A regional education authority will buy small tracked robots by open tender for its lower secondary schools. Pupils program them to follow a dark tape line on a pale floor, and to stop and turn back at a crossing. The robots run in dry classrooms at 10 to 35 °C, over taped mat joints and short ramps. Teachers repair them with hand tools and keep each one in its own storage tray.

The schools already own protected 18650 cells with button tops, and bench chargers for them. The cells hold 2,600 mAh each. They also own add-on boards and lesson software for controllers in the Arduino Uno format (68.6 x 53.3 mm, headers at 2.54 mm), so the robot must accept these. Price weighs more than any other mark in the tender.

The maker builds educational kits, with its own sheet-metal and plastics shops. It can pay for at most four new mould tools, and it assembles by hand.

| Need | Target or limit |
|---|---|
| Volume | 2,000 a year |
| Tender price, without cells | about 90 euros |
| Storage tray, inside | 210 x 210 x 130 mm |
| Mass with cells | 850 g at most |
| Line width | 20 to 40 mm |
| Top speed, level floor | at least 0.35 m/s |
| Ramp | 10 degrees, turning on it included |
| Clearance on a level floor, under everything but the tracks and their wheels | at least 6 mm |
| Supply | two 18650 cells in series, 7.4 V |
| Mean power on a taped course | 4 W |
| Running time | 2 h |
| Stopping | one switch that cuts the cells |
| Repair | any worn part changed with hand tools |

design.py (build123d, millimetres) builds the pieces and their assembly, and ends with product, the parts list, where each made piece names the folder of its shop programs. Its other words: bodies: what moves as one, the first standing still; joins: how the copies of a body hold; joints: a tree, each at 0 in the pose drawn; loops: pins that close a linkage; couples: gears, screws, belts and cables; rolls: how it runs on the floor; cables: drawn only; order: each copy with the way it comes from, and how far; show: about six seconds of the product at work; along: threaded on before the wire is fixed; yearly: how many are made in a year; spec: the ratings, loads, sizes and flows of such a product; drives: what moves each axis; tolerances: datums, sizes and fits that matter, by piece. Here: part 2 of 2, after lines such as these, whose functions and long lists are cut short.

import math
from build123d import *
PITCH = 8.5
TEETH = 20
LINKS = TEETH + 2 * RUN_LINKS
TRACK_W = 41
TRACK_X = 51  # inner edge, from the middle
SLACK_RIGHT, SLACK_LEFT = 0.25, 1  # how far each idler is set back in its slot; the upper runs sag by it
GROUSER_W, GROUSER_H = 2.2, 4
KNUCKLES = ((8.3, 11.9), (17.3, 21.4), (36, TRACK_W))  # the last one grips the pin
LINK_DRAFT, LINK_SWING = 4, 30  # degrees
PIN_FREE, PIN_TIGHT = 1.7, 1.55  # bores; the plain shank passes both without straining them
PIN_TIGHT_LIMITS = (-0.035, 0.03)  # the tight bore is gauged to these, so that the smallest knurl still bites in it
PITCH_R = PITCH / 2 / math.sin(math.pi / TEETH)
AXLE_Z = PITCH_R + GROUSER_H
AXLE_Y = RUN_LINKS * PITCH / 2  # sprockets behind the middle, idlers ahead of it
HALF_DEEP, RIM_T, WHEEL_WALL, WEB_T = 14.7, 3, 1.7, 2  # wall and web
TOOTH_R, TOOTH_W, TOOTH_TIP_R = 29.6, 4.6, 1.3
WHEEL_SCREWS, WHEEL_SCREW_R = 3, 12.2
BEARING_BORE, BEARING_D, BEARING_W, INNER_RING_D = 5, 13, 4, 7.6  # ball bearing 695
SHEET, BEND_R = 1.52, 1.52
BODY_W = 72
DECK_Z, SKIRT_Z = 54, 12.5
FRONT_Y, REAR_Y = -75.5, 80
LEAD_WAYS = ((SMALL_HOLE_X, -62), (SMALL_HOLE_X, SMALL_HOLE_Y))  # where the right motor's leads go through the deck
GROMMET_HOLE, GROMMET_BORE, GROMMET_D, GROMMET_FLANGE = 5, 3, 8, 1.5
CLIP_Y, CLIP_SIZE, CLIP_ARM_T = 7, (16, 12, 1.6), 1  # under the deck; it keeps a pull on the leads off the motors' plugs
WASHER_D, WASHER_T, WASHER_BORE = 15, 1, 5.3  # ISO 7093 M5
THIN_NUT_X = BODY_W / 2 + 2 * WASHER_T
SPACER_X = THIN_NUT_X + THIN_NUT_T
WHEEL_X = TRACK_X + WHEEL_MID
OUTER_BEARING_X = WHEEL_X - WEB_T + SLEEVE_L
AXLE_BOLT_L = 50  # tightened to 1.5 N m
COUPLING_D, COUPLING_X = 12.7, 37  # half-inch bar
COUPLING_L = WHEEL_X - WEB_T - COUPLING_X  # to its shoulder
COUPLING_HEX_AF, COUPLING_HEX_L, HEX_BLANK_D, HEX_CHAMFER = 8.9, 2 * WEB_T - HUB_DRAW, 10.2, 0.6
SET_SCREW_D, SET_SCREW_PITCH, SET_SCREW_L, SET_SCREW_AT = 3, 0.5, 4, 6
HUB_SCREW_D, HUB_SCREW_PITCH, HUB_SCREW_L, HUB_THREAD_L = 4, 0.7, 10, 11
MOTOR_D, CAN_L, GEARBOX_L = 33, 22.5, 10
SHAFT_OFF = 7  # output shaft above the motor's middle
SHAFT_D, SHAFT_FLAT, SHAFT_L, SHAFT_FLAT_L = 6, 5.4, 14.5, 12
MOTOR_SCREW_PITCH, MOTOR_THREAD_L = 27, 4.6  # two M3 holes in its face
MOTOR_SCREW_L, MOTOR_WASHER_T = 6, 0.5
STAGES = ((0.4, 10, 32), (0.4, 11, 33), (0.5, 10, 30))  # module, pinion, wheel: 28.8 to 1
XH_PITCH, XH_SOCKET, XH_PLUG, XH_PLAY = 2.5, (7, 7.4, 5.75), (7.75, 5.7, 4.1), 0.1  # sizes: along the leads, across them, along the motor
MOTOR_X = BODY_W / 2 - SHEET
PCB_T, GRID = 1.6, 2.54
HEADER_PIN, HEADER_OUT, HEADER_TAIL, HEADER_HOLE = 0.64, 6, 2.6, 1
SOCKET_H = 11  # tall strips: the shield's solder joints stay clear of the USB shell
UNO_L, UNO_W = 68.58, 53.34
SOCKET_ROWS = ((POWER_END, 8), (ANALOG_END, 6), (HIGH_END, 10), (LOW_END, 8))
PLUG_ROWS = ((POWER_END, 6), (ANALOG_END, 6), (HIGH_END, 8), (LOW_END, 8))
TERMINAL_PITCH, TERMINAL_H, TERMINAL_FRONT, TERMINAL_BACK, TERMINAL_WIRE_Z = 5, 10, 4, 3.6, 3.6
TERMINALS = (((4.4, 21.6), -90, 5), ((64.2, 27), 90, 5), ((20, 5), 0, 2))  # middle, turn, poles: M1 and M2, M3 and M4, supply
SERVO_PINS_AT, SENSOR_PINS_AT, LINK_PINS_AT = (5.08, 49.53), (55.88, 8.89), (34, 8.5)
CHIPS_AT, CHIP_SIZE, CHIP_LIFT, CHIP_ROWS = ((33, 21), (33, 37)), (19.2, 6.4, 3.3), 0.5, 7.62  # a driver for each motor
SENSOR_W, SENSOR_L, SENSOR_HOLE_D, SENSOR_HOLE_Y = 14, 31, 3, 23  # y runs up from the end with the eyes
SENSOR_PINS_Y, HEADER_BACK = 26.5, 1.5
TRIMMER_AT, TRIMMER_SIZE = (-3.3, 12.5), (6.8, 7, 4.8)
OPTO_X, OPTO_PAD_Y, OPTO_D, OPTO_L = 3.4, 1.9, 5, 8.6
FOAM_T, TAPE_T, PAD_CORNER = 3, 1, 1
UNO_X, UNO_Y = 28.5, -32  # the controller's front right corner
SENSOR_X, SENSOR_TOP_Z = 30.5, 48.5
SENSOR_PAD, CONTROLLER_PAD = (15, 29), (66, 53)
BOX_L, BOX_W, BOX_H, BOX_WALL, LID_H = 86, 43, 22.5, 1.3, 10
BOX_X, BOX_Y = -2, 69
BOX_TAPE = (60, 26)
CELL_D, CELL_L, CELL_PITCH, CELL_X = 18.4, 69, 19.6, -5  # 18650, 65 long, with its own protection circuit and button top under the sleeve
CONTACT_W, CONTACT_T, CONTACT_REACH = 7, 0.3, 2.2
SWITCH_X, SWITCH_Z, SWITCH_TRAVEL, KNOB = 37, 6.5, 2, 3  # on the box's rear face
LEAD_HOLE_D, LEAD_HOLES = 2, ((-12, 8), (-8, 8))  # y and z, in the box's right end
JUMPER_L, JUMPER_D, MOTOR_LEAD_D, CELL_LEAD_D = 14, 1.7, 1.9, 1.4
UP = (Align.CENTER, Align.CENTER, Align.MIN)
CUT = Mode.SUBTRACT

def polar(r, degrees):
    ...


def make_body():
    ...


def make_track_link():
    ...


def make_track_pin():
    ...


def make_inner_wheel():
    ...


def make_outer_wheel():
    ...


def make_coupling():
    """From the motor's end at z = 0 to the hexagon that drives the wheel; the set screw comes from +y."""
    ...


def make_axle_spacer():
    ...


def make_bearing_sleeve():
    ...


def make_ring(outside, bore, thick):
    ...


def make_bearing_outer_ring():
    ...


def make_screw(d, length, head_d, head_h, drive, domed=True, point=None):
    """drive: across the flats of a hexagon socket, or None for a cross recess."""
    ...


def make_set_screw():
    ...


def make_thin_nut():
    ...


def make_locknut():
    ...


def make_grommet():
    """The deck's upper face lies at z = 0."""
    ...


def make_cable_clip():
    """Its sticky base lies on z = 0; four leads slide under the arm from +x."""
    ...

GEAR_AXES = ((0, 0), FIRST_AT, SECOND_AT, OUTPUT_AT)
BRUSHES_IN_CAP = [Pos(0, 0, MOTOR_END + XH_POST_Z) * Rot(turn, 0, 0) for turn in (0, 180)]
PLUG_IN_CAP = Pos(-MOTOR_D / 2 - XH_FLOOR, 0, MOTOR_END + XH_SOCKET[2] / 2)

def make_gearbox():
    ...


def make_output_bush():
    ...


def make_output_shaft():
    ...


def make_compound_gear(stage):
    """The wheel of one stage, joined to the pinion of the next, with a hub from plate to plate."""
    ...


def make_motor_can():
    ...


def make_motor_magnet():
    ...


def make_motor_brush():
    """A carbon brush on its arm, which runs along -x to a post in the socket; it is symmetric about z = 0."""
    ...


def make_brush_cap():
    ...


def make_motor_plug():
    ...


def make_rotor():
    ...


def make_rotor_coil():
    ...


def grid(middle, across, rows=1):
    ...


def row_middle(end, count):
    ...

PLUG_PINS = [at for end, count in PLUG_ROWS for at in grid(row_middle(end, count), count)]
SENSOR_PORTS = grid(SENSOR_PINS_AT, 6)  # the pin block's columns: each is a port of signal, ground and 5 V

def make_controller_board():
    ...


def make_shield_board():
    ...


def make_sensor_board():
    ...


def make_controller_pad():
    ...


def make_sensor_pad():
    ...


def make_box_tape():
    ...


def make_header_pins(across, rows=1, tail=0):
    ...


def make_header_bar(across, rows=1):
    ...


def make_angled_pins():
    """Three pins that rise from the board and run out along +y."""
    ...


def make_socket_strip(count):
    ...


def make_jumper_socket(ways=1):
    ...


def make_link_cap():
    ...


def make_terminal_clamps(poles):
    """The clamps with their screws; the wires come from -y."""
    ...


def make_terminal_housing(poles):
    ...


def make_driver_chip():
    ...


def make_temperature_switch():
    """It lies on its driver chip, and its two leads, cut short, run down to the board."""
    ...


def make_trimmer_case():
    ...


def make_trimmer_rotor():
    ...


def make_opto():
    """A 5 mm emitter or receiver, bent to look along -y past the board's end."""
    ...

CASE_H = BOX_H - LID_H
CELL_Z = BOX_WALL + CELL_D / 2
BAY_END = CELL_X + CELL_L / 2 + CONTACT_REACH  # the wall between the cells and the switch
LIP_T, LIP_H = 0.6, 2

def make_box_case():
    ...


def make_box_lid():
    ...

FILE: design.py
def make_cell_contact():
    """A folded strip: its back lies on a wall at x = 0, and its leaf is drawn 0.3 into the cell's end."""
    top, reach = CASE_H + LIP_H + 1, CONTACT_REACH + 0.3
    with BuildPart() as contact:
        with BuildSketch(Plane.XZ):
            Polygon((0, BOX_WALL), (0, top), (1, top), (reach, CELL_Z), (reach - 0.6, CELL_Z - 3), (reach - 0.6 - CONTACT_T, CELL_Z - 3), (reach - CONTACT_T - 0.05, CELL_Z),
                    (0.85, top - CONTACT_T), (CONTACT_T, top - CONTACT_T), (CONTACT_T, BOX_WALL), align=None)
        extrude(amount=CONTACT_W / 2, both=True)
    return contact.part


def make_cell_strap():
    """Joins the two contacts at the left end, which puts the cells in series."""
    with BuildPart() as strap:
        with Locations((0, 0, BOX_WALL)):
            Box(CONTACT_T, CELL_PITCH - CONTACT_W, 4, align=(Align.MIN, Align.CENTER, Align.MIN))
    return strap.part


def make_switch_body():
    with BuildPart() as switch:
        with Locations((SWITCH_X, BOX_W / 2 - BOX_WALL, SWITCH_Z)):
            Box(7.6, 5, 5, align=(Align.CENTER, Align.MAX, Align.CENTER))
            Box(KNOB + 1.6 + SWITCH_TRAVEL, 2, KNOB + 1.1, align=(Align.CENTER, Align.MAX, Align.CENTER), mode=CUT)
    return switch.part


def make_switch_knob():
    with BuildPart() as knob:
        with Locations((SWITCH_X + SWITCH_TRAVEL / 2, BOX_W / 2 - BOX_WALL - 0.05, SWITCH_Z)):
            Box(KNOB + 1.5, 1.9, KNOB + 1, align=(Align.CENTER, Align.MAX, Align.CENTER))
            Box(KNOB, BOX_WALL + 2, KNOB, align=(Align.CENTER, Align.MIN, Align.CENTER))
    return knob.part


def make_cell():
    with BuildPart() as cell:
        Cylinder(CELL_D / 2, CELL_L - 1.2, align=UP)
        chamfer(cell.edges().filter_by(GeomType.CIRCLE), 0.4)
        Cylinder(3.3, CELL_L, align=UP)
    return cell.part


# ================================================================ places
def solve(gap, low, high):
    """Where a rising function passes zero."""
    for _ in range(40):
        middle = (low + high) / 2
        low, high = (low, middle) if gap(middle) > 0 else (middle, high)
    return middle


def track_path(idler_y, lean):
    """The pins' way (y, z) by length from the sprocket's rearmost point: down, forward along the floor, up round the idler, and back through the sag, which leaves both wheels at lean."""
    span = AXLE_Y - idler_y
    sag_r = span / 2 / math.sin(lean) - PITCH_R
    legs = (PITCH_R * math.pi / 2, span, PITCH_R * (math.pi + lean), 2 * sag_r * lean)

    def at(s):
        wheel = lambda y, turn: (y + PITCH_R * math.cos(turn), AXLE_Z - PITCH_R * math.sin(turn))
        if s < legs[0]:
            return wheel(AXLE_Y, s / PITCH_R)
        if s < sum(legs[:2]):
            return AXLE_Y - s + legs[0], GROUSER_H
        if s < sum(legs[:3]):
            return wheel(idler_y, math.pi / 2 + (s - sum(legs[:2])) / PITCH_R)
        if s < sum(legs):
            turn = (s - sum(legs[:3])) / sag_r - lean
            return idler_y + span / 2 + sag_r * math.sin(turn), AXLE_Z + (sag_r + PITCH_R) * math.cos(lean) - sag_r * math.cos(turn)
        return wheel(AXLE_Y, (s - sum(legs)) / PITCH_R - math.pi / 2 - lean)

    return at


def track_pins(idler_y, turn=0):
    """All pins of a closed track, from the last one that the sprocket holds above the floor, after it has driven forward by so many degrees; the slack hangs in the upper run."""
    def laid(lean):
        at, s = track_path(idler_y, lean), PITCH_R * math.radians(90 - 360 / TEETH - turn)
        pins = [at(s)]
        for _ in range(LINKS):
            s = solve(lambda t: math.dist(at(t), pins[-1]) - PITCH, s + PITCH - 0.1, s + PITCH + 0.1)
            pins.append(at(s))
        return pins

    def short(lean):
        (y0, z0), *_, (y1, z1) = laid(lean)
        return (y0 - AXLE_Y) * (z1 - AXLE_Z) - (z0 - AXLE_Z) * (y1 - AXLE_Y)

    return laid(solve(short, 0.001, 0.5))[:-1]


def link_angles(pins):
    return [math.degrees(math.atan2(z1 - z0, y1 - y0)) for (y0, z0), (y1, z1) in zip(pins, pins[1:] + pins[:1])]


def link_places(side):
    """The left track's links are turned end for end, so that both tracks have their pins' heads outside."""
    pins = TRACK_PINS[side]
    return [Pos(side * TRACK_X, y, z) * Rot(angle, 0, 0) * Pos(0, PITCH / 2, 0) * Rot(0, 0, 90 - 90 * side) for (y, z), angle in zip(pins, link_angles(pins))]


def on_axle(side, y, x, way=1):
    """A place on an axle, x out from the middle; its z points outward (way 1) or inward (-1), and its y up."""
    return Location(Plane((side * x, y, AXLE_Z), x_dir=(0, side * way, 0), z_dir=(side * way, 0, 0)))


def idler_phase(side):
    """How far an idler is turned so that a tooth stands at its foremost pin."""
    y, z = min(TRACK_PINS[side])
    return side * (math.degrees(math.atan2(z - AXLE_Z, y - IDLER_Y[side])) % (360 / TEETH))


SIDES = (1, -1)  # right, left
IDLER_Y = {1: -AXLE_Y + SLACK_RIGHT, -1: -AXLE_Y + SLACK_LEFT}
TRACK_PINS = {side: track_pins(IDLER_Y[side]) for side in SIDES}
LINK_PLACES = link_places(1) + link_places(-1)
PIN_IN_LINK = Location((TRACK_W, -PITCH / 2, 0), (0, 90, 0))
SPROCKET_PLACES = [on_axle(side, AXLE_Y, WHEEL_X) for side in SIDES]
IDLER_PLACES = [on_axle(side, IDLER_Y[side], WHEEL_X) * Rot(0, 0, idler_phase(side)) for side in SIDES]
WHEEL_PLACES = SPROCKET_PLACES + IDLER_PLACES
MOTOR_PLACES = [on_axle(side, AXLE_Y, MOTOR_X) * Pos(0, -SHAFT_OFF, 0) for side in SIDES]
CAN_PLACES = [place * Rot(0, 0, turn) for place, turn in zip(MOTOR_PLACES, (0, 180))]  # the left can sits half a turn round on its gearbox, so both sockets face forward
MOTOR_SCREW_PLACES = [place * Pos(way * MOTOR_SCREW_PITCH / 2, 0, SHEET) for place in MOTOR_PLACES for way in SIDES]
FLIP = Rot(180, 0, 0)
CLIP_PLACE = Pos(0, CLIP_Y, DECK_Z - SHEET) * FLIP

UNO_Z = DECK_Z + FOAM_T
UNO_PLACE = Pos(UNO_X, UNO_Y + UNO_W, UNO_Z) * Rot(0, 0, 180)
UNO_TOP = UNO_PLACE * Pos(0, 0, PCB_T)
SHIELD_PLACE = UNO_TOP * Pos(0, 0, SOCKET_H + GRID)
SHIELD_TOP = SHIELD_PLACE * Pos(0, 0, PCB_T)
TERMINAL_PLACES = [SHIELD_TOP * Pos(*at) * Rot(0, 0, turn) for at, turn, _ in TERMINALS]
CHIP_PLACES = [SHIELD_TOP * Pos(*at) for at in CHIPS_AT]
SENSOR_PLACES = [Pos(side * SENSOR_X, FRONT_Y - FOAM_T, SENSOR_TOP_Z - SENSOR_L) * Rot(90, 0, 0) for side in SIDES]
SENSOR_TOPS = [place * Pos(0, 0, PCB_T) for place in SENSOR_PLACES]
ANGLED_BAR = Pos(0, SENSOR_PINS_Y + HEADER_BACK, GRID / 2) * Rot(-90, 0, 0)
# Signal, ground and 5 V: first of the right sensor, then of the left one. The right signal goes to A0 and the left to A1, so the track on the line's side is the one that backs.
JUMPER_STARTS = [top * ANGLED_BAR * Pos(x, 0, GRID) for top in SENSOR_TOPS for x, _ in grid((0, 0), 3)]
# At the shield each sensor's three wires share one housing, which keeps them in the order of its port
SENSOR_PLUG_PLACES = [SHIELD_TOP * Pos(*SENSOR_PORTS[port], GRID) for port in (1, 0)]
JUMPER_ENDS = [place * Pos(*at) for place in SENSOR_PLUG_PLACES for at in grid((0, 0), 1, 3)]
BOX_PLACE = Pos(BOX_X, BOX_Y, DECK_Z + TAPE_T)
CONTACT_PLACES = [BOX_PLACE * Pos(x, side * CELL_PITCH / 2, 0) * Rot(0, 0, turn) for x, turn in ((BOX_WALL - BOX_L / 2, 0), (BAY_END, 180)) for side in SIDES]


def socket_places(count):
    return [UNO_TOP * Pos(*row_middle(end, n)) for end, n in SOCKET_ROWS if n == count]


def plug_places(count):
    return [SHIELD_PLACE * Pos(*row_middle(end, n)) * FLIP for end, n in PLUG_ROWS if n == count]


def spot(place, x=0, y=0, z=0):
    return tuple((place * Pos(x, y, z)).position)


if __name__ == "__main__":
    link, pin, inner_wheel, outer_wheel = make_track_link(), make_track_pin(), make_inner_wheel(), make_outer_wheel()
    coupling, spacer, sleeve, washer = make_coupling(), make_axle_spacer(), make_bearing_sleeve(), make_ring(WASHER_D, WASHER_BORE, WASHER_T)
    outer_ring, inner_ring = make_bearing_outer_ring(), make_ring(INNER_RING_D, BEARING_BORE, BEARING_W)
    wheel_screw, motor_screw = make_screw(2.2, 9.5, 4.2, 1.8, None, point=0.8), make_screw(3, MOTOR_SCREW_L, 5.7, 1.65, 2)
    magnet, brush, coil = make_motor_magnet(), make_motor_brush(), make_rotor_coil()
    header_pin, jumper_socket = make_header_pins(1, tail=HEADER_TAIL), make_jumper_socket()
    contact, cell, opto = make_cell_contact(), make_cell(), make_opto()
    bearing_places = [on_axle(side, IDLER_Y[side], x) for side in SIDES for x in (WHEEL_X - WEB_T - BEARING_W, OUTER_BEARING_X)]
    assembly = Compound(children=[
        Location() * make_body(),  # Body-1
        *[place * link for place in LINK_PLACES],  # Track link
        *[place * PIN_IN_LINK * pin for place in LINK_PLACES],  # Track pin
        *[place * FLIP * inner_wheel for place in WHEEL_PLACES],  # Inner wheel
        *[place * outer_wheel for place in WHEEL_PLACES],  # Outer wheel
        *[place * Pos(*polar(WHEEL_SCREW_R, 360 * k / WHEEL_SCREWS), WEB_T) * wheel_screw for place in WHEEL_PLACES for k in range(WHEEL_SCREWS)],  # Wheel screw
        *[on_axle(side, AXLE_Y, COUPLING_X) * coupling for side in SIDES],  # Coupling
        *[on_axle(side, AXLE_Y, COUPLING_X + SET_SCREW_AT) * Rot(-90, 0, 0) * Pos(0, 0, SHAFT_FLAT - SHAFT_D / 2 + SET_SCREW_L) * make_set_screw() for side in SIDES],  # Set screw
        *[place * Pos(0, 0, WEB_T) * make_ring(12, 4.3, WASHER_T) for place in SPROCKET_PLACES],  # Hub washer
        *[place * Pos(0, 0, WEB_T + WASHER_T) * make_screw(HUB_SCREW_D, HUB_SCREW_L, 7.6, 2.2, 2.5) for place in SPROCKET_PLACES],  # Hub screw
        *[place * outer_ring for place in bearing_places],  # Bearing outer ring
        *[place * inner_ring for place in bearing_places],  # Bearing inner ring
        *[on_axle(side, IDLER_Y[side], WHEEL_X - WEB_T) * sleeve for side in SIDES],  # Bearing sleeve
        *[on_axle(side, IDLER_Y[side], SPACER_X) * spacer for side in SIDES],  # Axle spacer
        *[on_axle(side, IDLER_Y[side], x) * washer for side in SIDES for x in (THIN_NUT_X - WASHER_T, BODY_W / 2, MOTOR_X - WASHER_T)],  # Axle washer
        *[on_axle(side, IDLER_Y[side], THIN_NUT_X) * make_thin_nut() for side in SIDES],  # Thin nut
        *[on_axle(side, IDLER_Y[side], OUTER_BEARING_X + BEARING_W) * make_screw(BEARING_BORE, AXLE_BOLT_L, 8.5, 5, 4, domed=False) for side in SIDES],  # Axle bolt
        *[on_axle(side, IDLER_Y[side], MOTOR_X - WASHER_T, -1) * make_locknut() for side in SIDES],  # Axle nut
        *[place * make_gearbox() for place in MOTOR_PLACES],  # Gearbox
        *[place * make_output_bush() for place in MOTOR_PLACES],  # Output bush
        *[place * make_output_shaft() for place in MOTOR_PLACES],  # Output shaft
        *[place * make_compound_gear(0) for place in MOTOR_PLACES],  # First gear
        *[place * make_compound_gear(1) for place in MOTOR_PLACES],  # Second gear
        *[place * make_motor_can() for place in CAN_PLACES],  # Motor can
        *[place * Rot(0, 0, turn) * magnet for place in CAN_PLACES for turn in (-65, 115)],  # Motor magnet
        *[place * make_brush_cap() for place in CAN_PLACES],  # Brush cap
        *[place * seat * brush for place in CAN_PLACES for seat in BRUSHES_IN_CAP],  # Motor brush
        *[place * PLUG_IN_CAP * make_motor_plug() for place in CAN_PLACES],  # Motor plug
        *[place * make_rotor() for place in MOTOR_PLACES],  # Motor rotor
        *[place * Rot(0, 0, turn) * coil for place in MOTOR_PLACES for turn in (0, 120, 240)],  # Rotor coil
        *[place * make_ring(7, 3.2, MOTOR_WASHER_T) for place in MOTOR_SCREW_PLACES],  # Motor washer
        *[place * Pos(0, 0, MOTOR_WASHER_T) * motor_screw for place in MOTOR_SCREW_PLACES],  # Motor screw
        *[Pos(*at, DECK_Z) * make_grommet() for at in LEAD_WAYS],  # Grommet
        CLIP_PLACE * make_cable_clip(),  # Cable clip-1
        UNO_PLACE * Pos(CONTROLLER_PAD[0] / 2, CONTROLLER_PAD[1] / 2 + 1, -FOAM_T) * make_controller_pad(),  # Controller pad-1
        UNO_PLACE * make_controller_board(),  # Controller board-1
        *[place * make_socket_strip(6) for place in socket_places(6)],  # Socket strip 6
        *[place * make_socket_strip(8) for place in socket_places(8)],  # Socket strip 8
        *[place * make_socket_strip(10) for place in socket_places(10)],  # Socket strip 10
        SHIELD_PLACE * make_shield_board(),  # Shield board-1
        *[place * make_header_bar(6) for place in plug_places(6)],  # Header bar 6
        *[place * make_header_bar(8) for place in plug_places(8)],  # Header bar 8
        *[SHIELD_PLACE * Pos(*at) * FLIP * header_pin for at in PLUG_PINS],  # Header pin
        *[place * make_terminal_housing(5) for place in TERMINAL_PLACES[:2]],  # Motor terminal
        *[place * make_terminal_clamps(5) for place in TERMINAL_PLACES[:2]],  # Motor terminal clamps
        TERMINAL_PLACES[2] * make_terminal_housing(2),  # Supply terminal-1
        TERMINAL_PLACES[2] * make_terminal_clamps(2),  # Supply terminal clamps-1
        SHIELD_TOP * Pos(*SENSOR_PINS_AT) * make_header_bar(6, 3),  # Analogue header bar-1
        SHIELD_TOP * Pos(*SENSOR_PINS_AT) * make_header_pins(6, 3),  # Analogue header pins-1
        SHIELD_TOP * Pos(*LINK_PINS_AT) * make_header_bar(2),  # Link header bar-1
        SHIELD_TOP * Pos(*LINK_PINS_AT) * make_header_pins(2),  # Link header pins-1
        SHIELD_TOP * Pos(*LINK_PINS_AT, GRID) * make_link_cap(),  # Link cap-1
        *[place * make_driver_chip() for place in CHIP_PLACES],  # Driver chip
        *[place * make_temperature_switch() for place in CHIP_PLACES],  # Temperature switch
        *[place * Pos(0, SENSOR_L + 1 - SENSOR_PAD[1] / 2, -FOAM_T) * make_sensor_pad() for place in SENSOR_PLACES],  # Sensor pad
        *[place * make_sensor_board() for place in SENSOR_PLACES],  # Sensor board
        *[top * Pos(OPTO_X, OPTO_PAD_Y) * opto for top in SENSOR_TOPS],  # Infrared emitter
        *[top * Pos(-OPTO_X, OPTO_PAD_Y) * opto for top in SENSOR_TOPS],  # Infrared receiver
        *[top * Pos(*TRIMMER_AT) * make_trimmer_case() for top in SENSOR_TOPS],  # Trimmer
        *[top * Pos(*TRIMMER_AT) * make_trimmer_rotor() for top in SENSOR_TOPS],  # Trimmer rotor
        *[top * ANGLED_BAR * make_header_bar(3) for top in SENSOR_TOPS],  # Sensor header bar
        *[top * Pos(0, SENSOR_PINS_Y) * make_angled_pins() for top in SENSOR_TOPS],  # Sensor header pins
        *[place * jumper_socket for place in JUMPER_STARTS],  # Jumper socket
        *[place * Rot(0, 0, 90) * make_jumper_socket(3) for place in SENSOR_PLUG_PLACES],  # Sensor plug
        Pos(0, REAR_Y - 2 - BOX_TAPE[1] / 2, DECK_Z) * make_box_tape(),  # Box tape-1
        BOX_PLACE * make_box_case(),  # Cell box-1
        BOX_PLACE * make_box_lid(),  # Cell box lid-1
        *[place * contact for place in CONTACT_PLACES],  # Cell contact
        BOX_PLACE * Pos(BOX_WALL - BOX_L / 2, 0, 0) * make_cell_strap(),  # Cell strap-1
        BOX_PLACE * make_switch_body(),  # Power switch-1
        BOX_PLACE * make_switch_knob(),  # Switch knob-1
        *[BOX_PLACE * Pos(CELL_X + side * CELL_L / 2, side * CELL_PITCH / 2, CELL_Z) * Rot(0, -90 * side, 0) * cell for side in SIDES],  # Cell
    ])

# ================================================================ product
def copies(name, *numbers):
    return [f"{name}-{k}" for k in numbers]


def some(name, count, first=1):
    return copies(name, *range(first, first + count))


def made(folder, material, finish):
    return {"folder": folder, "material": material, "finish": finish}


def part(unit, material, finish, grams, **more):
    return {"bought": unit, "material": material, "finish": finish, "grams": grams, **more}


def put(names, way, travel):
    return {"put": names, "from": list(way), "travel": travel}


def hinge(name, on, at, **more):
    return {"name": name, "type": "hinge", "on": on, "moves": name, "at": list(at), "axis": [1, 0, 0], **more}


MOTOR = "gear motor, 33 mm can, with 29:1 spur gearbox and 6 mm D shaft, 6 to 12 V, 170 rpm at 6 V, 0.07 N m at 0.5 A, winding 3.75 ohm, side socket JST XH"
BOX = "closed battery holder for two 18650 cells in series, snap-on cover, slide switch 3 A, 7.4 V"
TRIMMER = "trimmer potentiometer 3362P, 10k"
STRIP = "pin header strip, single row, 2.54 mm pitch, 3 A, snapped to length"
HEADERS = {"Analogue header": ("3x6", 18), "Link header": ("1x2", 2), "Sensor header": ("1x3, angled", 3)}
# The motor takes 0.1 A unloaded and gives 0.175 N m an ampere beyond that. Its driver loses 1.5 V and 0.9 ohm, the sharing resistors 0.47 ohm, and cells, fuses and leads 0.6 ohm.
# On 7.4 V it thus runs free at 5.7 V, 160 rpm. On full cells it stalls at 6.9 V / 5.72 ohm = 1.2 A, which gives the peak.
RUNNING_OHMS = 12  # as a load at its rating: 0.5 A at 6 V
RATED_TORQUE, PEAK_TORQUE, TOP_SPEED = 0.07, 0.19, 960  # at the sprocket: N m, and degrees a second
COUPLING_END = COUPLING_L + COUPLING_HEX_L

pieces = {
    "Body": made("body", "aluminium 5052-H32", "#141416 paint"),
    "Track link": made("track_link", "ABS", "#252527 plastic"),
    "Track pin": made("track_pin", "cold-heading steel C10C", "blackened steel"),
    "Inner wheel": made("inner_wheel", "ABS", "#58595f plastic"),
    "Outer wheel": made("outer_wheel", "ABS", "#58595f plastic"),
    "Coupling": {**made("coupling", "aluminium 6061-T6", "aluminium"), "threads": [
        {"male": False, "d": HUB_SCREW_D, "pitch": HUB_SCREW_PITCH, "from": [0, 0, COUPLING_END], "to": [0, 0, COUPLING_END - HUB_THREAD_L]},
        {"male": False, "d": SET_SCREW_D, "pitch": SET_SCREW_PITCH, "from": [0, COUPLING_D / 2, SET_SCREW_AT], "to": [0, SHAFT_D / 2, SET_SCREW_AT]}]},
    "Axle spacer": made("axle_spacer", "aluminium 6061-T6", "black anodised"),
    "Bearing sleeve": made("bearing_sleeve", "aluminium 6061-T6", "aluminium"),
    "Controller board": made("controller_board", "FR4", "blue"),
    "Shield board": made("shield_board", "FR4", "blue"),
    "Sensor board": made("sensor_board", "FR4", "blue"),
    "Controller pad": made("controller_pad", "foam", "#f2efe4 foam"),
    "Sensor pad": made("sensor_pad", "foam", "#f2efe4 foam"),
    "Box tape": made("box_tape", "foam", "#f2efe4 foam"),
    "Wheel screw": {"bought": "TAPPING 2.2x9.5"},
    "Set screw": {"bought": f"ISO4026 M{SET_SCREW_D}x{SET_SCREW_L}"},
    "Hub washer": part("large or penny washer ISO7093 M4, 12 x 1, zinc steel", "steel", "zinc steel", 0.8),
    "Hub screw": {"bought": f"ISO7380 M{HUB_SCREW_D}x{HUB_SCREW_L}"},
    "Bearing outer ring": {"bought": "BEARING 695"},
    "Bearing inner ring": {"bought": "BEARING 695"},
    "Axle washer": part("large or penny washer ISO7093 M5, 15 x 1, zinc steel", "steel", "zinc steel", 1.2),
    "Axle bolt": {"bought": f"ISO4762 M{BEARING_BORE}x{AXLE_BOLT_L}"},
    "Thin nut": {"bought": "ISO4035 M5"},
    "Axle nut": {"bought": "ISO7040 M5"},
    "Motor washer": {"bought": "ISO7089 M3", "finish": "blackened steel"},
    "Motor screw": {"bought": f"ISO7380 M3x{MOTOR_SCREW_L}", "finish": "blackened steel"},
    "Grommet": part("rubber grommet for a 5 mm hole, 5 x 3, 1.5 mm panel", "rubber", "black rubber", 0.19, flexible=True),
    "Cable clip": part("self-adhesive flat cable clip, 16 x 12", "PA6", "black plastic", 0.5),
    "Gearbox": part(MOTOR, "zinc", "zinc steel", 22, threads=[
        {"male": False, "d": 3, "pitch": 0.5, "from": [way * MOTOR_SCREW_PITCH / 2, 0, 0], "to": [way * MOTOR_SCREW_PITCH / 2, 0, -MOTOR_THREAD_L]} for way in SIDES]),
    "Output bush": part(MOTOR, "sintered bronze", "bronze", 1),
    "Output shaft": part(MOTOR, "hardened steel", "steel", 6.5),
    "First gear": part(MOTOR, "sintered steel", "grey steel", 2),
    "Second gear": part(MOTOR, "sintered steel", "grey steel", 2.3),
    "Motor can": part(MOTOR, "steel", "zinc steel", 17),
    "Motor magnet": part(MOTOR, "ferrite", "dark grey", 8.5),
    "Brush cap": part(MOTOR, "PA6", "black plastic", 1.8),
    "Motor brush": part(MOTOR, "phosphor bronze", "bronze", 0.2, flexible=True),
    "Motor rotor": part(MOTOR, "electrical steel", "grey steel", 14),
    "Motor plug": part("keyed crimp plug JST XHP-2, two ways at 2.5 mm, 3 A", "PA6", "white plastic", 0.2),
    "Rotor coil": part(MOTOR, "copper", "copper", 2.8),
    **{f"Socket strip {n}": part(f"elevated socket strip for shields, {n} ways at 2.54 mm, 11 mm high, 3 A", "PBT-GF30", "black plastic", 0.08 * n) for n in (6, 8, 10)},
    **{f"Header bar {n}": part(STRIP, "PBT-GF30", "black plastic", 0.02 * n) for n in (6, 8)},
    "Header pin": part(STRIP, "brass", "tin", 0.04),
    **{f"{name} bar": part(f"pin header {size}, 2.54 mm pitch", "PBT-GF30", "black plastic", 0.02 * n) for name, (size, n) in HEADERS.items()},
    **{f"{name} pins": part(f"pin header {size}, 2.54 mm pitch", "brass", "tin", 0.035 * n) for name, (size, n) in HEADERS.items()},
    **{name: part(f"terminal block, {n} poles, pcb 5.00 mm, 300 V, 10 A", "PA6", "#1c50d8 plastic", 0.2 * n) for name, n in (("Motor terminal", 5), ("Supply terminal", 2))},
    **{f"{name} clamps": part(f"terminal block, {n} poles, pcb 5.00 mm, 300 V, 10 A", "brass", "nickel", 0.6 * n) for name, n in (("Motor terminal", 5), ("Supply terminal", 2))},
    "Link cap": part("jumper shunt, 2.54 mm, 3 A", "PBT-GF30", "yellow plastic", 0.1),
    "Driver chip": part("motor driver L293D, DIP-16, 0.6 A a channel, 1.2 A at peak", "epoxy", "black plastic", 1.1),
    "Temperature switch": part("bimetal temperature switch KSD9700, normally closed, 5 A, plastic case, trip point chosen by test", "PBT-GF30", "black plastic", 1),
    "Infrared emitter": part("infrared LED 5 mm, 940 nm, 50 mA", "epoxy", "clear", 0.25),
    "Infrared receiver": part("infrared phototransistor 5 mm, SFH 300 FA-3, with daylight filter, 1 to 2 mA at 0.5 mW/cm2", "epoxy", "black plastic", 0.25),
    "Trimmer": part(TRIMMER, "PBT-GF30", "#1f62d6 plastic", 0.4),
    "Trimmer rotor": part(TRIMMER, "PA6", "light grey plastic", 0.02),
    "Jumper socket": part("jumper wire socket, 2.54 mm, crimped", "PA6", "black plastic", 0.15),
    "Sensor plug": part("jumper wire socket housing 1x3, 2.54 mm, crimped", "PA6", "black plastic", 0.45),
    "Cell box": part(BOX, "ABS", "#19191b plastic", 11),
    "Cell box lid": part(BOX, "ABS", "#19191b plastic", 8),
    "Cell contact": part(BOX, "phosphor bronze", "nickel", 0.4, flexible=True),
    "Cell strap": part(BOX, "phosphor bronze", "nickel", 0.13),
    "Power switch": part(BOX, "steel", "nickel", 0.5),
    "Switch knob": part(BOX, "acetal (POM)", "black plastic", 0.08),
    "Cell": part("protected lithium-ion cell 18650, button top, 3.7 V, 2600 mAh, 5 A, with its own protection against deep discharge, overcharge and short circuit", "steel", "#2f62b5 plastic", 45),
}

bodies, joints, loops, couples, drives, joins = {"frame": ["Body-1"]}, [], [], [], [], []
order = [{"put": ["Body-1"]}, put(some("Grommet", 2), (0, 0, 1), 10), put(["Cable clip-1"], (0, 0, -1), 15)]
TRACK_HINGES = {}

for k, side in enumerate(SIDES, 1):
    hand, out, motor = "right" if side > 0 else "left", (side, 0, 0), MOTOR_PLACES[k - 1]
    sprocket, idler, first, second, rotor = (f"{hand} {name}" for name in ("sprocket", "idler", "first gear", "second gear", "rotor"))
    wheel = lambda n: [f"Inner wheel-{n}", f"Outer wheel-{n}", *some("Wheel screw", WHEEL_SCREWS, WHEEL_SCREWS * (n - 1) + 1)]
    pair = lambda name: some(name, 2, 2 * k - 1)
    links, pins = some("Track link", LINKS, LINKS * (k - 1) + 1), some("Track pin", LINKS, LINKS * (k - 1) + 1)
    washers = some("Axle washer", 3, 3 * k - 2)

    bodies[sprocket] = wheel(k) + [f"{name}-{k}" for name in ("Output shaft", "Coupling", "Set screw", "Hub washer", "Hub screw")]
    bodies[idler] = wheel(k + 2) + pair("Bearing outer ring")
    bodies[second], bodies[first] = [f"Second gear-{k}"], [f"First gear-{k}"]
    bodies[rotor] = [f"Motor rotor-{k}", *some("Rotor coil", 3, 3 * k - 2)]
    joints += [hinge(sprocket, "frame", SPROCKET_PLACES[k - 1].position), hinge(idler, "frame", IDLER_PLACES[k - 1].position)]
    joints += [hinge(name, "frame", (motor * Pos(*at, -GEARBOX_L / 2)).position) for name, at in zip((rotor, first, second), GEAR_AXES)]
    train = ((rotor, "Motor rotor"), (first, "First gear"), (second, "Second gear"), (sprocket, "Output shaft"))
    for stage in (2, 1, 0):
        (fast, pinion), (slow, gear) = train[stage:stage + 2]
        couples.append({"follows": fast, "drive": slow, "ratio": -STAGES[stage][2] / STAGES[stage][1], "between": [f"{pinion}-{k}", f"{gear}-{k}"]})
    drives.append({"joint": sprocket, "by": [f"Motor can-{k}", f"Motor rotor-{k}"], "rated": RATED_TORQUE, "peak": PEAK_TORQUE, "speed": TOP_SPEED, "brake": False})

    # The track is an endless chain of hinges, and the sprocket's teeth take each link in turn; the link that lies in them now is listed with the sprocket
    chain = [sprocket] + [f"{hand} link {n + 1}" for n in range(1, LINKS)]
    TRACK_HINGES[side] = chain[1:]
    hinge_at = lambda n: (side * (TRACK_X + TRACK_W / 2), *TRACK_PINS[side][n])
    bodies[sprocket] += [links[0], pins[0]]
    joins += [[*both, "press"] for both in zip(pins, links)]  # the knurl bites in the outer knuckle
    for n in range(1, LINKS):
        bodies[chain[n]] = [links[n], pins[n]]
        joints.append(hinge(chain[n], chain[n - 1], hinge_at(n), range=[-LINK_SWING if n > 1 else -180 / TEETH, LINK_SWING], limp=True))
    loops.append({"between": [chain[-1], chain[0]], "at": list(hinge_at(0)), "axis": [1, 0, 0]})
    joins += [[f"Motor plug-{k}", post, "press"] for post in pair("Motor brush")]
    joins += [[ring, half, "press"] for ring, half in zip(pair("Bearing outer ring"), wheel(k + 2))]

    gearmotor = [f"{name}-{k}" for name in ("Gearbox", "Output bush", "Output shaft", "First gear", "Second gear", "Motor can", "Brush cap")] + pair("Motor magnet") + pair("Motor brush") + bodies[rotor]
    halves = lambda n: [{"put": wheel(n)[:1]}, put(wheel(n)[1:2], out, 20), put(wheel(n)[2:], out, 25)]
    rings = list(zip(pair("Bearing outer ring"), pair("Bearing inner ring")))
    order += [
        put(gearmotor, (0, 0, -1), 45), put(pair("Motor washer"), out, 15), put(pair("Motor screw"), out, 15), put([f"Motor plug-{k}"], (0, -1, 0), 15),
        put([f"Coupling-{k}"], out, 20), put([f"Set screw-{k}"], (0, 0, 1), 10),
        {"group": sprocket, "steps": halves(k)}, put([f"@{sprocket}"], out, 35),
        put([f"Hub washer-{k}"], out, 20), put([f"Hub screw-{k}"], out, 30),
        {"group": f"{idler} on its axle", "steps": halves(k + 2) + [
            put(list(rings[0]), (-side, 0, 0), 20), put([f"Bearing sleeve-{k}"], out, 25), put(list(rings[1]), out, 20), put([f"Axle bolt-{k}"], out, 65),
            put([f"Axle spacer-{k}"], (-side, 0, 0), 45), put([f"Thin nut-{k}"], (-side, 0, 0), 22)]},
        {"group": idler, "steps": [{"put": [f"@{idler} on its axle"]}, put(washers[:1], (-side, 0, 0), 20), put(washers[1:2], (-side, 0, 0), 20)]},
        put([f"@{idler}"], out, 20), put(washers[2:], (-side, 0, 0), 13), put([f"Axle nut-{k}"], (-side, 0, 0), 13),
    ]
    # Each track is pinned together flat on the bench, wrapped round its wheels and closed with the last pin; the steps lay its links one by one
    order += [put([name], place.z_axis.direction, 12) for name, place in zip(links, LINK_PLACES[LINKS * (k - 1):])]
    order.append(put(pins, out, 45))

ABOVE, BELOW, AHEAD = (0, 0, 1), (0, 0, -1), (0, -1, 0)
SOCKETS = ["Socket strip 8-1", "Socket strip 6-1", "Socket strip 10-1", "Socket strip 8-2"]
PLUGS = [(f"Header bar {n}-{k}", *some("Header pin", n, first + n * (k - 1))) for n, first in ((6, 1), (8, 13)) for k in (1, 2)]
ON_SHIELD = [("Motor terminal-1", "Motor terminal clamps-1"), ("Motor terminal-2", "Motor terminal clamps-2"), ("Supply terminal-1", "Supply terminal clamps-1"),
             ("Analogue header pins-1", "Analogue header bar-1"), ("Link header pins-1", "Link header bar-1"),
             *[(name,) for name in some("Driver chip", 2) + some("Temperature switch", 2)]]
joins += [["Cable clip-1", "Body-1", "glue"], ["Controller pad-1", "Body-1", "glue"], ["Controller board-1", "Controller pad-1", "glue"], ["Box tape-1", "Body-1", "glue"], ["Cell box-1", "Box tape-1", "glue"]]
joins += [[name, "Cell box-1", "rests"] for name in some("Cell", 2)]  # the contacts' leaves press on their ends, and the lid shuts them in
# Sockets grip their pins with spring contacts and pull off by hand
joins += [[socket, "Controller board-1", "solder"] for socket in SOCKETS]
joins += [join for plug, socket in zip(PLUGS, SOCKETS) for name in plug[1:] for join in ([name, "Shield board-1", "solder"], [name, socket, "press"])]
joins += [[unit[0], "Shield board-1", "solder"] for unit in ON_SHIELD] + [["Link cap-1", "Link header pins-1", "press"]]
joins += [[f"Temperature switch-{k}", f"Driver chip-{k}", "glue"] for k in (1, 2)]
joins += [[socket, f"Sensor header pins-{n // 3 + 1}", "press"] for n, socket in enumerate(some("Jumper socket", 6))]
joins += [[plug, "Analogue header pins-1", "press"] for plug in some("Sensor plug", 2)]
order += [
    {"group": "controller", "steps": [{"put": ["Controller board-1"]}, put(SOCKETS, ABOVE, 15)]},
    {"group": "shield", "steps": [{"put": ["Shield board-1"]}, *[put(list(unit), BELOW, 15) for unit in PLUGS], *[put(list(unit), ABOVE, 15) for unit in ON_SHIELD], put(["Link cap-1"], ABOVE, 15)]},
    put(["Controller pad-1"], ABOVE, 15), put(["@controller"], ABOVE, 20), put(["@shield"], ABOVE, 20), put(["Box tape-1"], ABOVE, 15),
    put(["Cell box-1", *some("Cell contact", 4), "Cell strap-1", "Power switch-1", "Switch knob-1"], ABOVE, 25),
]
for k in (1, 2):
    on_sensor = [[f"Infrared emitter-{k}"], [f"Infrared receiver-{k}"], [f"Trimmer-{k}", f"Trimmer rotor-{k}"], [f"Sensor header pins-{k}", f"Sensor header bar-{k}"]]
    joins += [[unit[0], f"Sensor board-{k}", "solder"] for unit in on_sensor] + [[f"Sensor pad-{k}", "Body-1", "glue"], [f"Sensor board-{k}", f"Sensor pad-{k}", "glue"]]
    order += [{"group": f"sensor {k}", "steps": [{"put": [f"Sensor board-{k}"]}, *[put(unit, AHEAD, 12) for unit in on_sensor]]},
              put([f"Sensor pad-{k}"], AHEAD, 15), put([f"@sensor {k}"], AHEAD, 20)]
order += [put([socket], ABOVE, 20) for socket in some("Jumper socket", 6) + some("Sensor plug", 2)] + [put(some("Cell", 2), ABOVE, 25), put(["Cell box lid-1"], ABOVE, 20)]

bodies["lid"], bodies["switch"] = ["Cell box lid-1"], ["Switch knob-1"]
joints += [
    {"name": "lid", "type": "slide", "on": "frame", "moves": "lid", "at": spot(BOX_PLACE, 0, 0, CASE_H), "axis": [0, 0, 1], "range": [0, 12], "loose": True},
    {"name": "switch", "type": "slide", "on": "frame", "moves": "switch", "at": spot(BOX_PLACE, SWITCH_X, BOX_W / 2, SWITCH_Z), "axis": [1, 0, 0], "range": [-SWITCH_TRAVEL, 0]},
]


def stride(turn):
    """The way run and all hinges of both tracks, after the sprockets have driven forward by so many degrees."""
    move = {"roll": math.radians(turn) * TOOTH_R}
    for side in SIDES:
        swings = [b - a for a, b in zip(link_angles(TRACK_PINS[side]), link_angles(track_pins(IDLER_Y[side], turn)))]
        for name, swing, before in zip(TRACK_HINGES[side], swings[1:], swings):
            move[name] = round((swing - before + 180) % 360 - 180, 3)
    return move


STRIDE, STRIDES = 4.5, 36
strides = [{"move": stride(k * STRIDE), "seconds": 0.08, "steady": True} for k in range(STRIDES + 1)]
show = strides[1:] + [{**strides[-1], "seconds": 0.4}] + strides[-2::-1]


def wire(d, colour, leaves, arrives, *points):
    """An insulated wire that runs smoothly through the points; leaves and arrives are its headings at the two ends. A point may bring its own heading as three more numbers."""
    points, own = [Vector(tuple(at)[:3]) for at in points], [tuple(at)[3:] for at in points]
    legs = [b - a for a, b in zip(points, points[1:])]
    headings = [Vector(leaves), *[Vector(way) if way else a / a.dot(a) + b / b.dot(b) for way, a, b in zip(own[1:], legs, legs[1:])], Vector(arrives)]
    rounded = lambda vector: [round(value, 2) for value in vector]
    return {"d": d, "finish": f"{colour} plastic", "through": [["frame", rounded(at), rounded(way.normalized())] for at, way in zip(points, headings)]}


def jumper(n, colour, way):
    start, end = (spot(places[n], z=JUMPER_L - 2.5) for places in (JUMPER_STARTS, JUMPER_ENDS))
    return wire(JUMPER_D, colour, ABOVE, BELOW, start, spot(JUMPER_STARTS[n], z=JUMPER_L + 1), *way, spot(JUMPER_ENDS[n], x=-2, z=JUMPER_L + 7), spot(JUMPER_ENDS[n], z=JUMPER_L + 1), end)


def pole(terminal, n):
    """The wire's place inside a terminal's clamp, and the clamp's mouth."""
    x = (n - (TERMINALS[terminal][2] - 1) / 2) * TERMINAL_PITCH
    return [spot(TERMINAL_PLACES[terminal], x, y, TERMINAL_WIRE_Z) for y in (0, -TERMINAL_FRONT - 1)]


def to_plug(motor, upper):
    """A lead's drop behind the clip, where it reaches its plug, and its end inside."""
    y = (XH_PITCH / 2 if upper else -XH_PITCH / 2) * SIDES[motor]
    drop = [(x * SIDES[motor], 23, z, *BELOW) for x, z in (((4, 40), (4.3, 35)) if upper else ((1.8, 40), (2.2, 32.5)))]
    return drop + [spot(CAN_PLACES[motor] * PLUG_IN_CAP, x - XH_PLUG[0], y) + BEHIND for x in (-0.5, 2.5)]


def through_deck(n):
    return [(*LEAD_WAYS[n], z, *BELOW) for z in (DECK_Z + GROMMET_FLANGE, DECK_Z - SHEET - GROMMET_FLANGE)]


def through_clip(n):
    """The four leads lie side by side, from the left."""
    return [spot(CLIP_PLACE, (n - 1.5) * (MOTOR_LEAD_D + 0.2), way * CLIP_SIZE[1] / 2, CLIP_SIZE[2] + MOTOR_LEAD_D / 2) + BEHIND for way in SIDES]


def cell_end(side):
    return spot(BOX_PLACE, BAY_END - 0.5, side * CELL_PITCH / 2, CASE_H + LIP_H + 1.6)


def box_hole(n):
    return [spot(BOX_PLACE, BOX_L / 2 + x, *LEAD_HOLES[n]) + LEFT for x in (0.3, -BOX_WALL - 0.3)]


# the right sensor's three wires cling together as a ribbon: its middle, and the step to the green wire
RIBBON = (((33, -81, 75), (-1.2, -1.6, 0)), ((38, -77, 88), (0.9, -1.6, 0)), ((47, -62, 97), (1.3, -0.6, -1.2)), ((56, -38, 101), (1.2, 0, -1.3)), ((60, -17, 104), (0.3, 0, -1.7)),
          ((51, -4, 107), (-0.3, -0.5, -1.6)), ((32, 6, 109), (0, -0.3, -1.8)), ((10, 14, 109.5), (0, 1, -1.5)), ((-10, 15, 106), (1, 1.3, -1.2)))
RIGHT, LEFT, BEHIND = (1, 0, 0), (-1, 0, 0), (0, 1, 0)
SWITCH_LUGS = [spot(BOX_PLACE, SWITCH_X + x, BOX_W / 2 - BOX_WALL - 5, SWITCH_Z) for x in (-2, 2)]

# Supply rails
#   7.4 V (8.4 V full), 1.2 A at the motors' rating and 2.6 A for the moment in which both start: two protected 18650 cells in series, through the box's slide switch,
#     the two black leads, and on the shield a 2 A resettable fuse and a transistor that blocks swapped leads. The cells are charged outside the robot.
#   5 V, 0.2 A of 0.8 A: the controller's regulator, fed from 7.4 V through the shield's link, a diode and the VIN pin. The diode keeps the barrel jack and USB off cells and motors.
# Loads
#   Each motor has an L293D of its own with both bridges in parallel, which bear 1.2 A, and 2.4 A at peak. It takes 0.5 A at its rating and 1.2 A stalled on full cells;
#     reversed in a bend it takes 1.7 A for a moment. A resettable fuse ahead of each chip holds 0.75 A and trips at 1.5 A, both less on the warm board:
#     it carries the motor's rating for good, and a track jammed at full duty opens it. At the program's duty the chip bears a jam.
#     A temperature switch on each chip, in series with its fuse, cuts the motor's supply before the case can burn a finger.
#   Right motor: channel 1, by two white leads through the deck's grommets to its plug.
#   Left motor: channel 4, by two white leads under the deck's lip to its plug. The clip holds all four.
#   Right sensor: input A0, ground and 5 V, by the green, blue and purple jumpers. Left sensor: input A1, by the brown, yellow and red ones. Each three end in one plug at the shield.
#   The slide switch cuts the cells, which are the motors' only supply. There is no brake, encoder or fan.
cables = [
    *[jumper(n, colour, [Vector(at) + Vector(step) * (1 - n) for at, step in RIBBON]) for n, colour in enumerate(("#17a07c", "#1c50b8", "#6a2cc4"))],
    jumper(3, "#7a604c", [(-30, -80, 73), (-20, -76.5, 86), (-7, -60, 92), (9, -39, 95), (22, -19, 98), (27, -4, 104), (22, 7, 112.5), (8, 13.5, 113.5), (-9, 18.5, 103)]),
    jumper(4, "#f0cc38", [(-28, -81.5, 73), (-24, -79.5, 85), (-17, -70, 94), (-5, -52, 97), (12, -34, 100), (29, -18, 102), (35, -6, 104), (26, 3, 105.5), (10, 9, 107.5), (-8.5, 11.5, 104)]),
    jumper(5, "#d0202c", [(-25.5, -80.5, 72), (-22, -75, 83), (-20, -62, 91), (-9, -40, 98), (8, -24, 101), (24, -13, 96), (31, -3, 97), (24, 7, 103), (9, 11, 105.5), (-7.5, 9.5, 103)]),
    wire(MOTOR_LEAD_D, "white", RIGHT, BEHIND, *pole(0, 0), (48, -8, 76), (60, -19, 72), (57.5, -40, 68), (50, -55, 65.5), (40, -62, 66), (26, -63, 65.5), *through_deck(0),
         (19.5, -55.5, 40), (13, -32, 38), (5.5, -11, 46.5), *through_clip(3), *to_plug(0, True)),
    wire(MOTOR_LEAD_D, "white", RIGHT, BEHIND, *pole(0, 1), (49, -2.5, 76), (61, -13, 71), (58, -31, 66.5), (47, -45.5, 65.5), (36.5, -46, 66), (24.5, -42.5, 64.5), *through_deck(1),
         (16, -33.5, 42), (7, -22, 45), (2, -8, 49), *through_clip(2), *to_plug(0, False)),
    wire(MOTOR_LEAD_D, "white", LEFT, BEHIND, *pole(1, 3), (-46.5, -9, 75.5), (-49.5, -5.5, 69), (-46.5, -4, 60), (-43.5, -4.5, 50), (-36, -5.5, 42.5), (-22, -8, 43), (-9.5, -8, 47.5),
         *through_clip(0), *to_plug(1, True)),
    wire(MOTOR_LEAD_D, "white", LEFT, BEHIND, *pole(1, 4), (-47.5, -13.5, 75.5), (-50.5, -9.5, 69), (-47, -7.5, 60), (-44, -7.5, 50), (-36, -8.5, 42.5), (-21, -11, 43), (-7.5, -10, 47.5),
         *through_clip(1), *to_plug(1, False)),
    wire(CELL_LEAD_D, "black", BEHIND, BEHIND, *pole(2, 0), (14.5, 28, 80), (27, 32, 84), (41, 40, 79), (50.5, 50.5, 70), (47, 59.5, 63.8), *box_hole(1), (33, 65, 63), (32, 71.5, 62), SWITCH_LUGS[1]),
    wire(CELL_LEAD_D, "black", BEHIND, (-1, 1, 0), *pole(2, 1), (11, 29, 82), (28, 34, 87), (40.5, 42.5, 85), (48, 51, 77), (47.5, 56, 66), *box_hole(0), (33.5, 59, 65.5), (32.5, 64.5, 71.5), (33, 67, 73), cell_end(1)),
    # inside the box, from the cells' plus to the switch
    wire(CELL_LEAD_D, "red", (1, 2, 0), BEHIND, cell_end(-1), (31.5, 67.5, 72), (33, 70, 71.5), SWITCH_LUGS[0]),
]

product = {
    "name": "Tracked line following robot",
    "yearly": 2000,
    "pieces": pieces,
    "bodies": bodies,
    "joins": joins,
    "joints": joints,
    "loops": loops,
    "couples": couples,
    "drives": drives,
    "rolls": {"along": [0, -1, 0], "wheels": [["right sprocket", "Inner wheel-1"], ["left sprocket", "Inner wheel-2"], ["right idler", "Inner wheel-3"], ["left idler", "Inner wheel-4"]]},
    "cables": cables,
    "order": order,
    "show": show,
    "tolerances": {"Track link": {"features": [{"at": [sum(KNUCKLES[-1]) / 2, -PITCH / 2, 0], "d": PIN_TIGHT, "size": list(PIN_TIGHT_LIMITS)}]}},
    "spec": {
        "grams": 760,
        "size": [185, 182, None], "volts": 7.4, "watts": 4, "run_hours": 2,
        "loads": [{"joint": f"{hand} sprocket", "newton_metres": PEAK_TORQUE} for hand in ("right", "left")],
    },
}
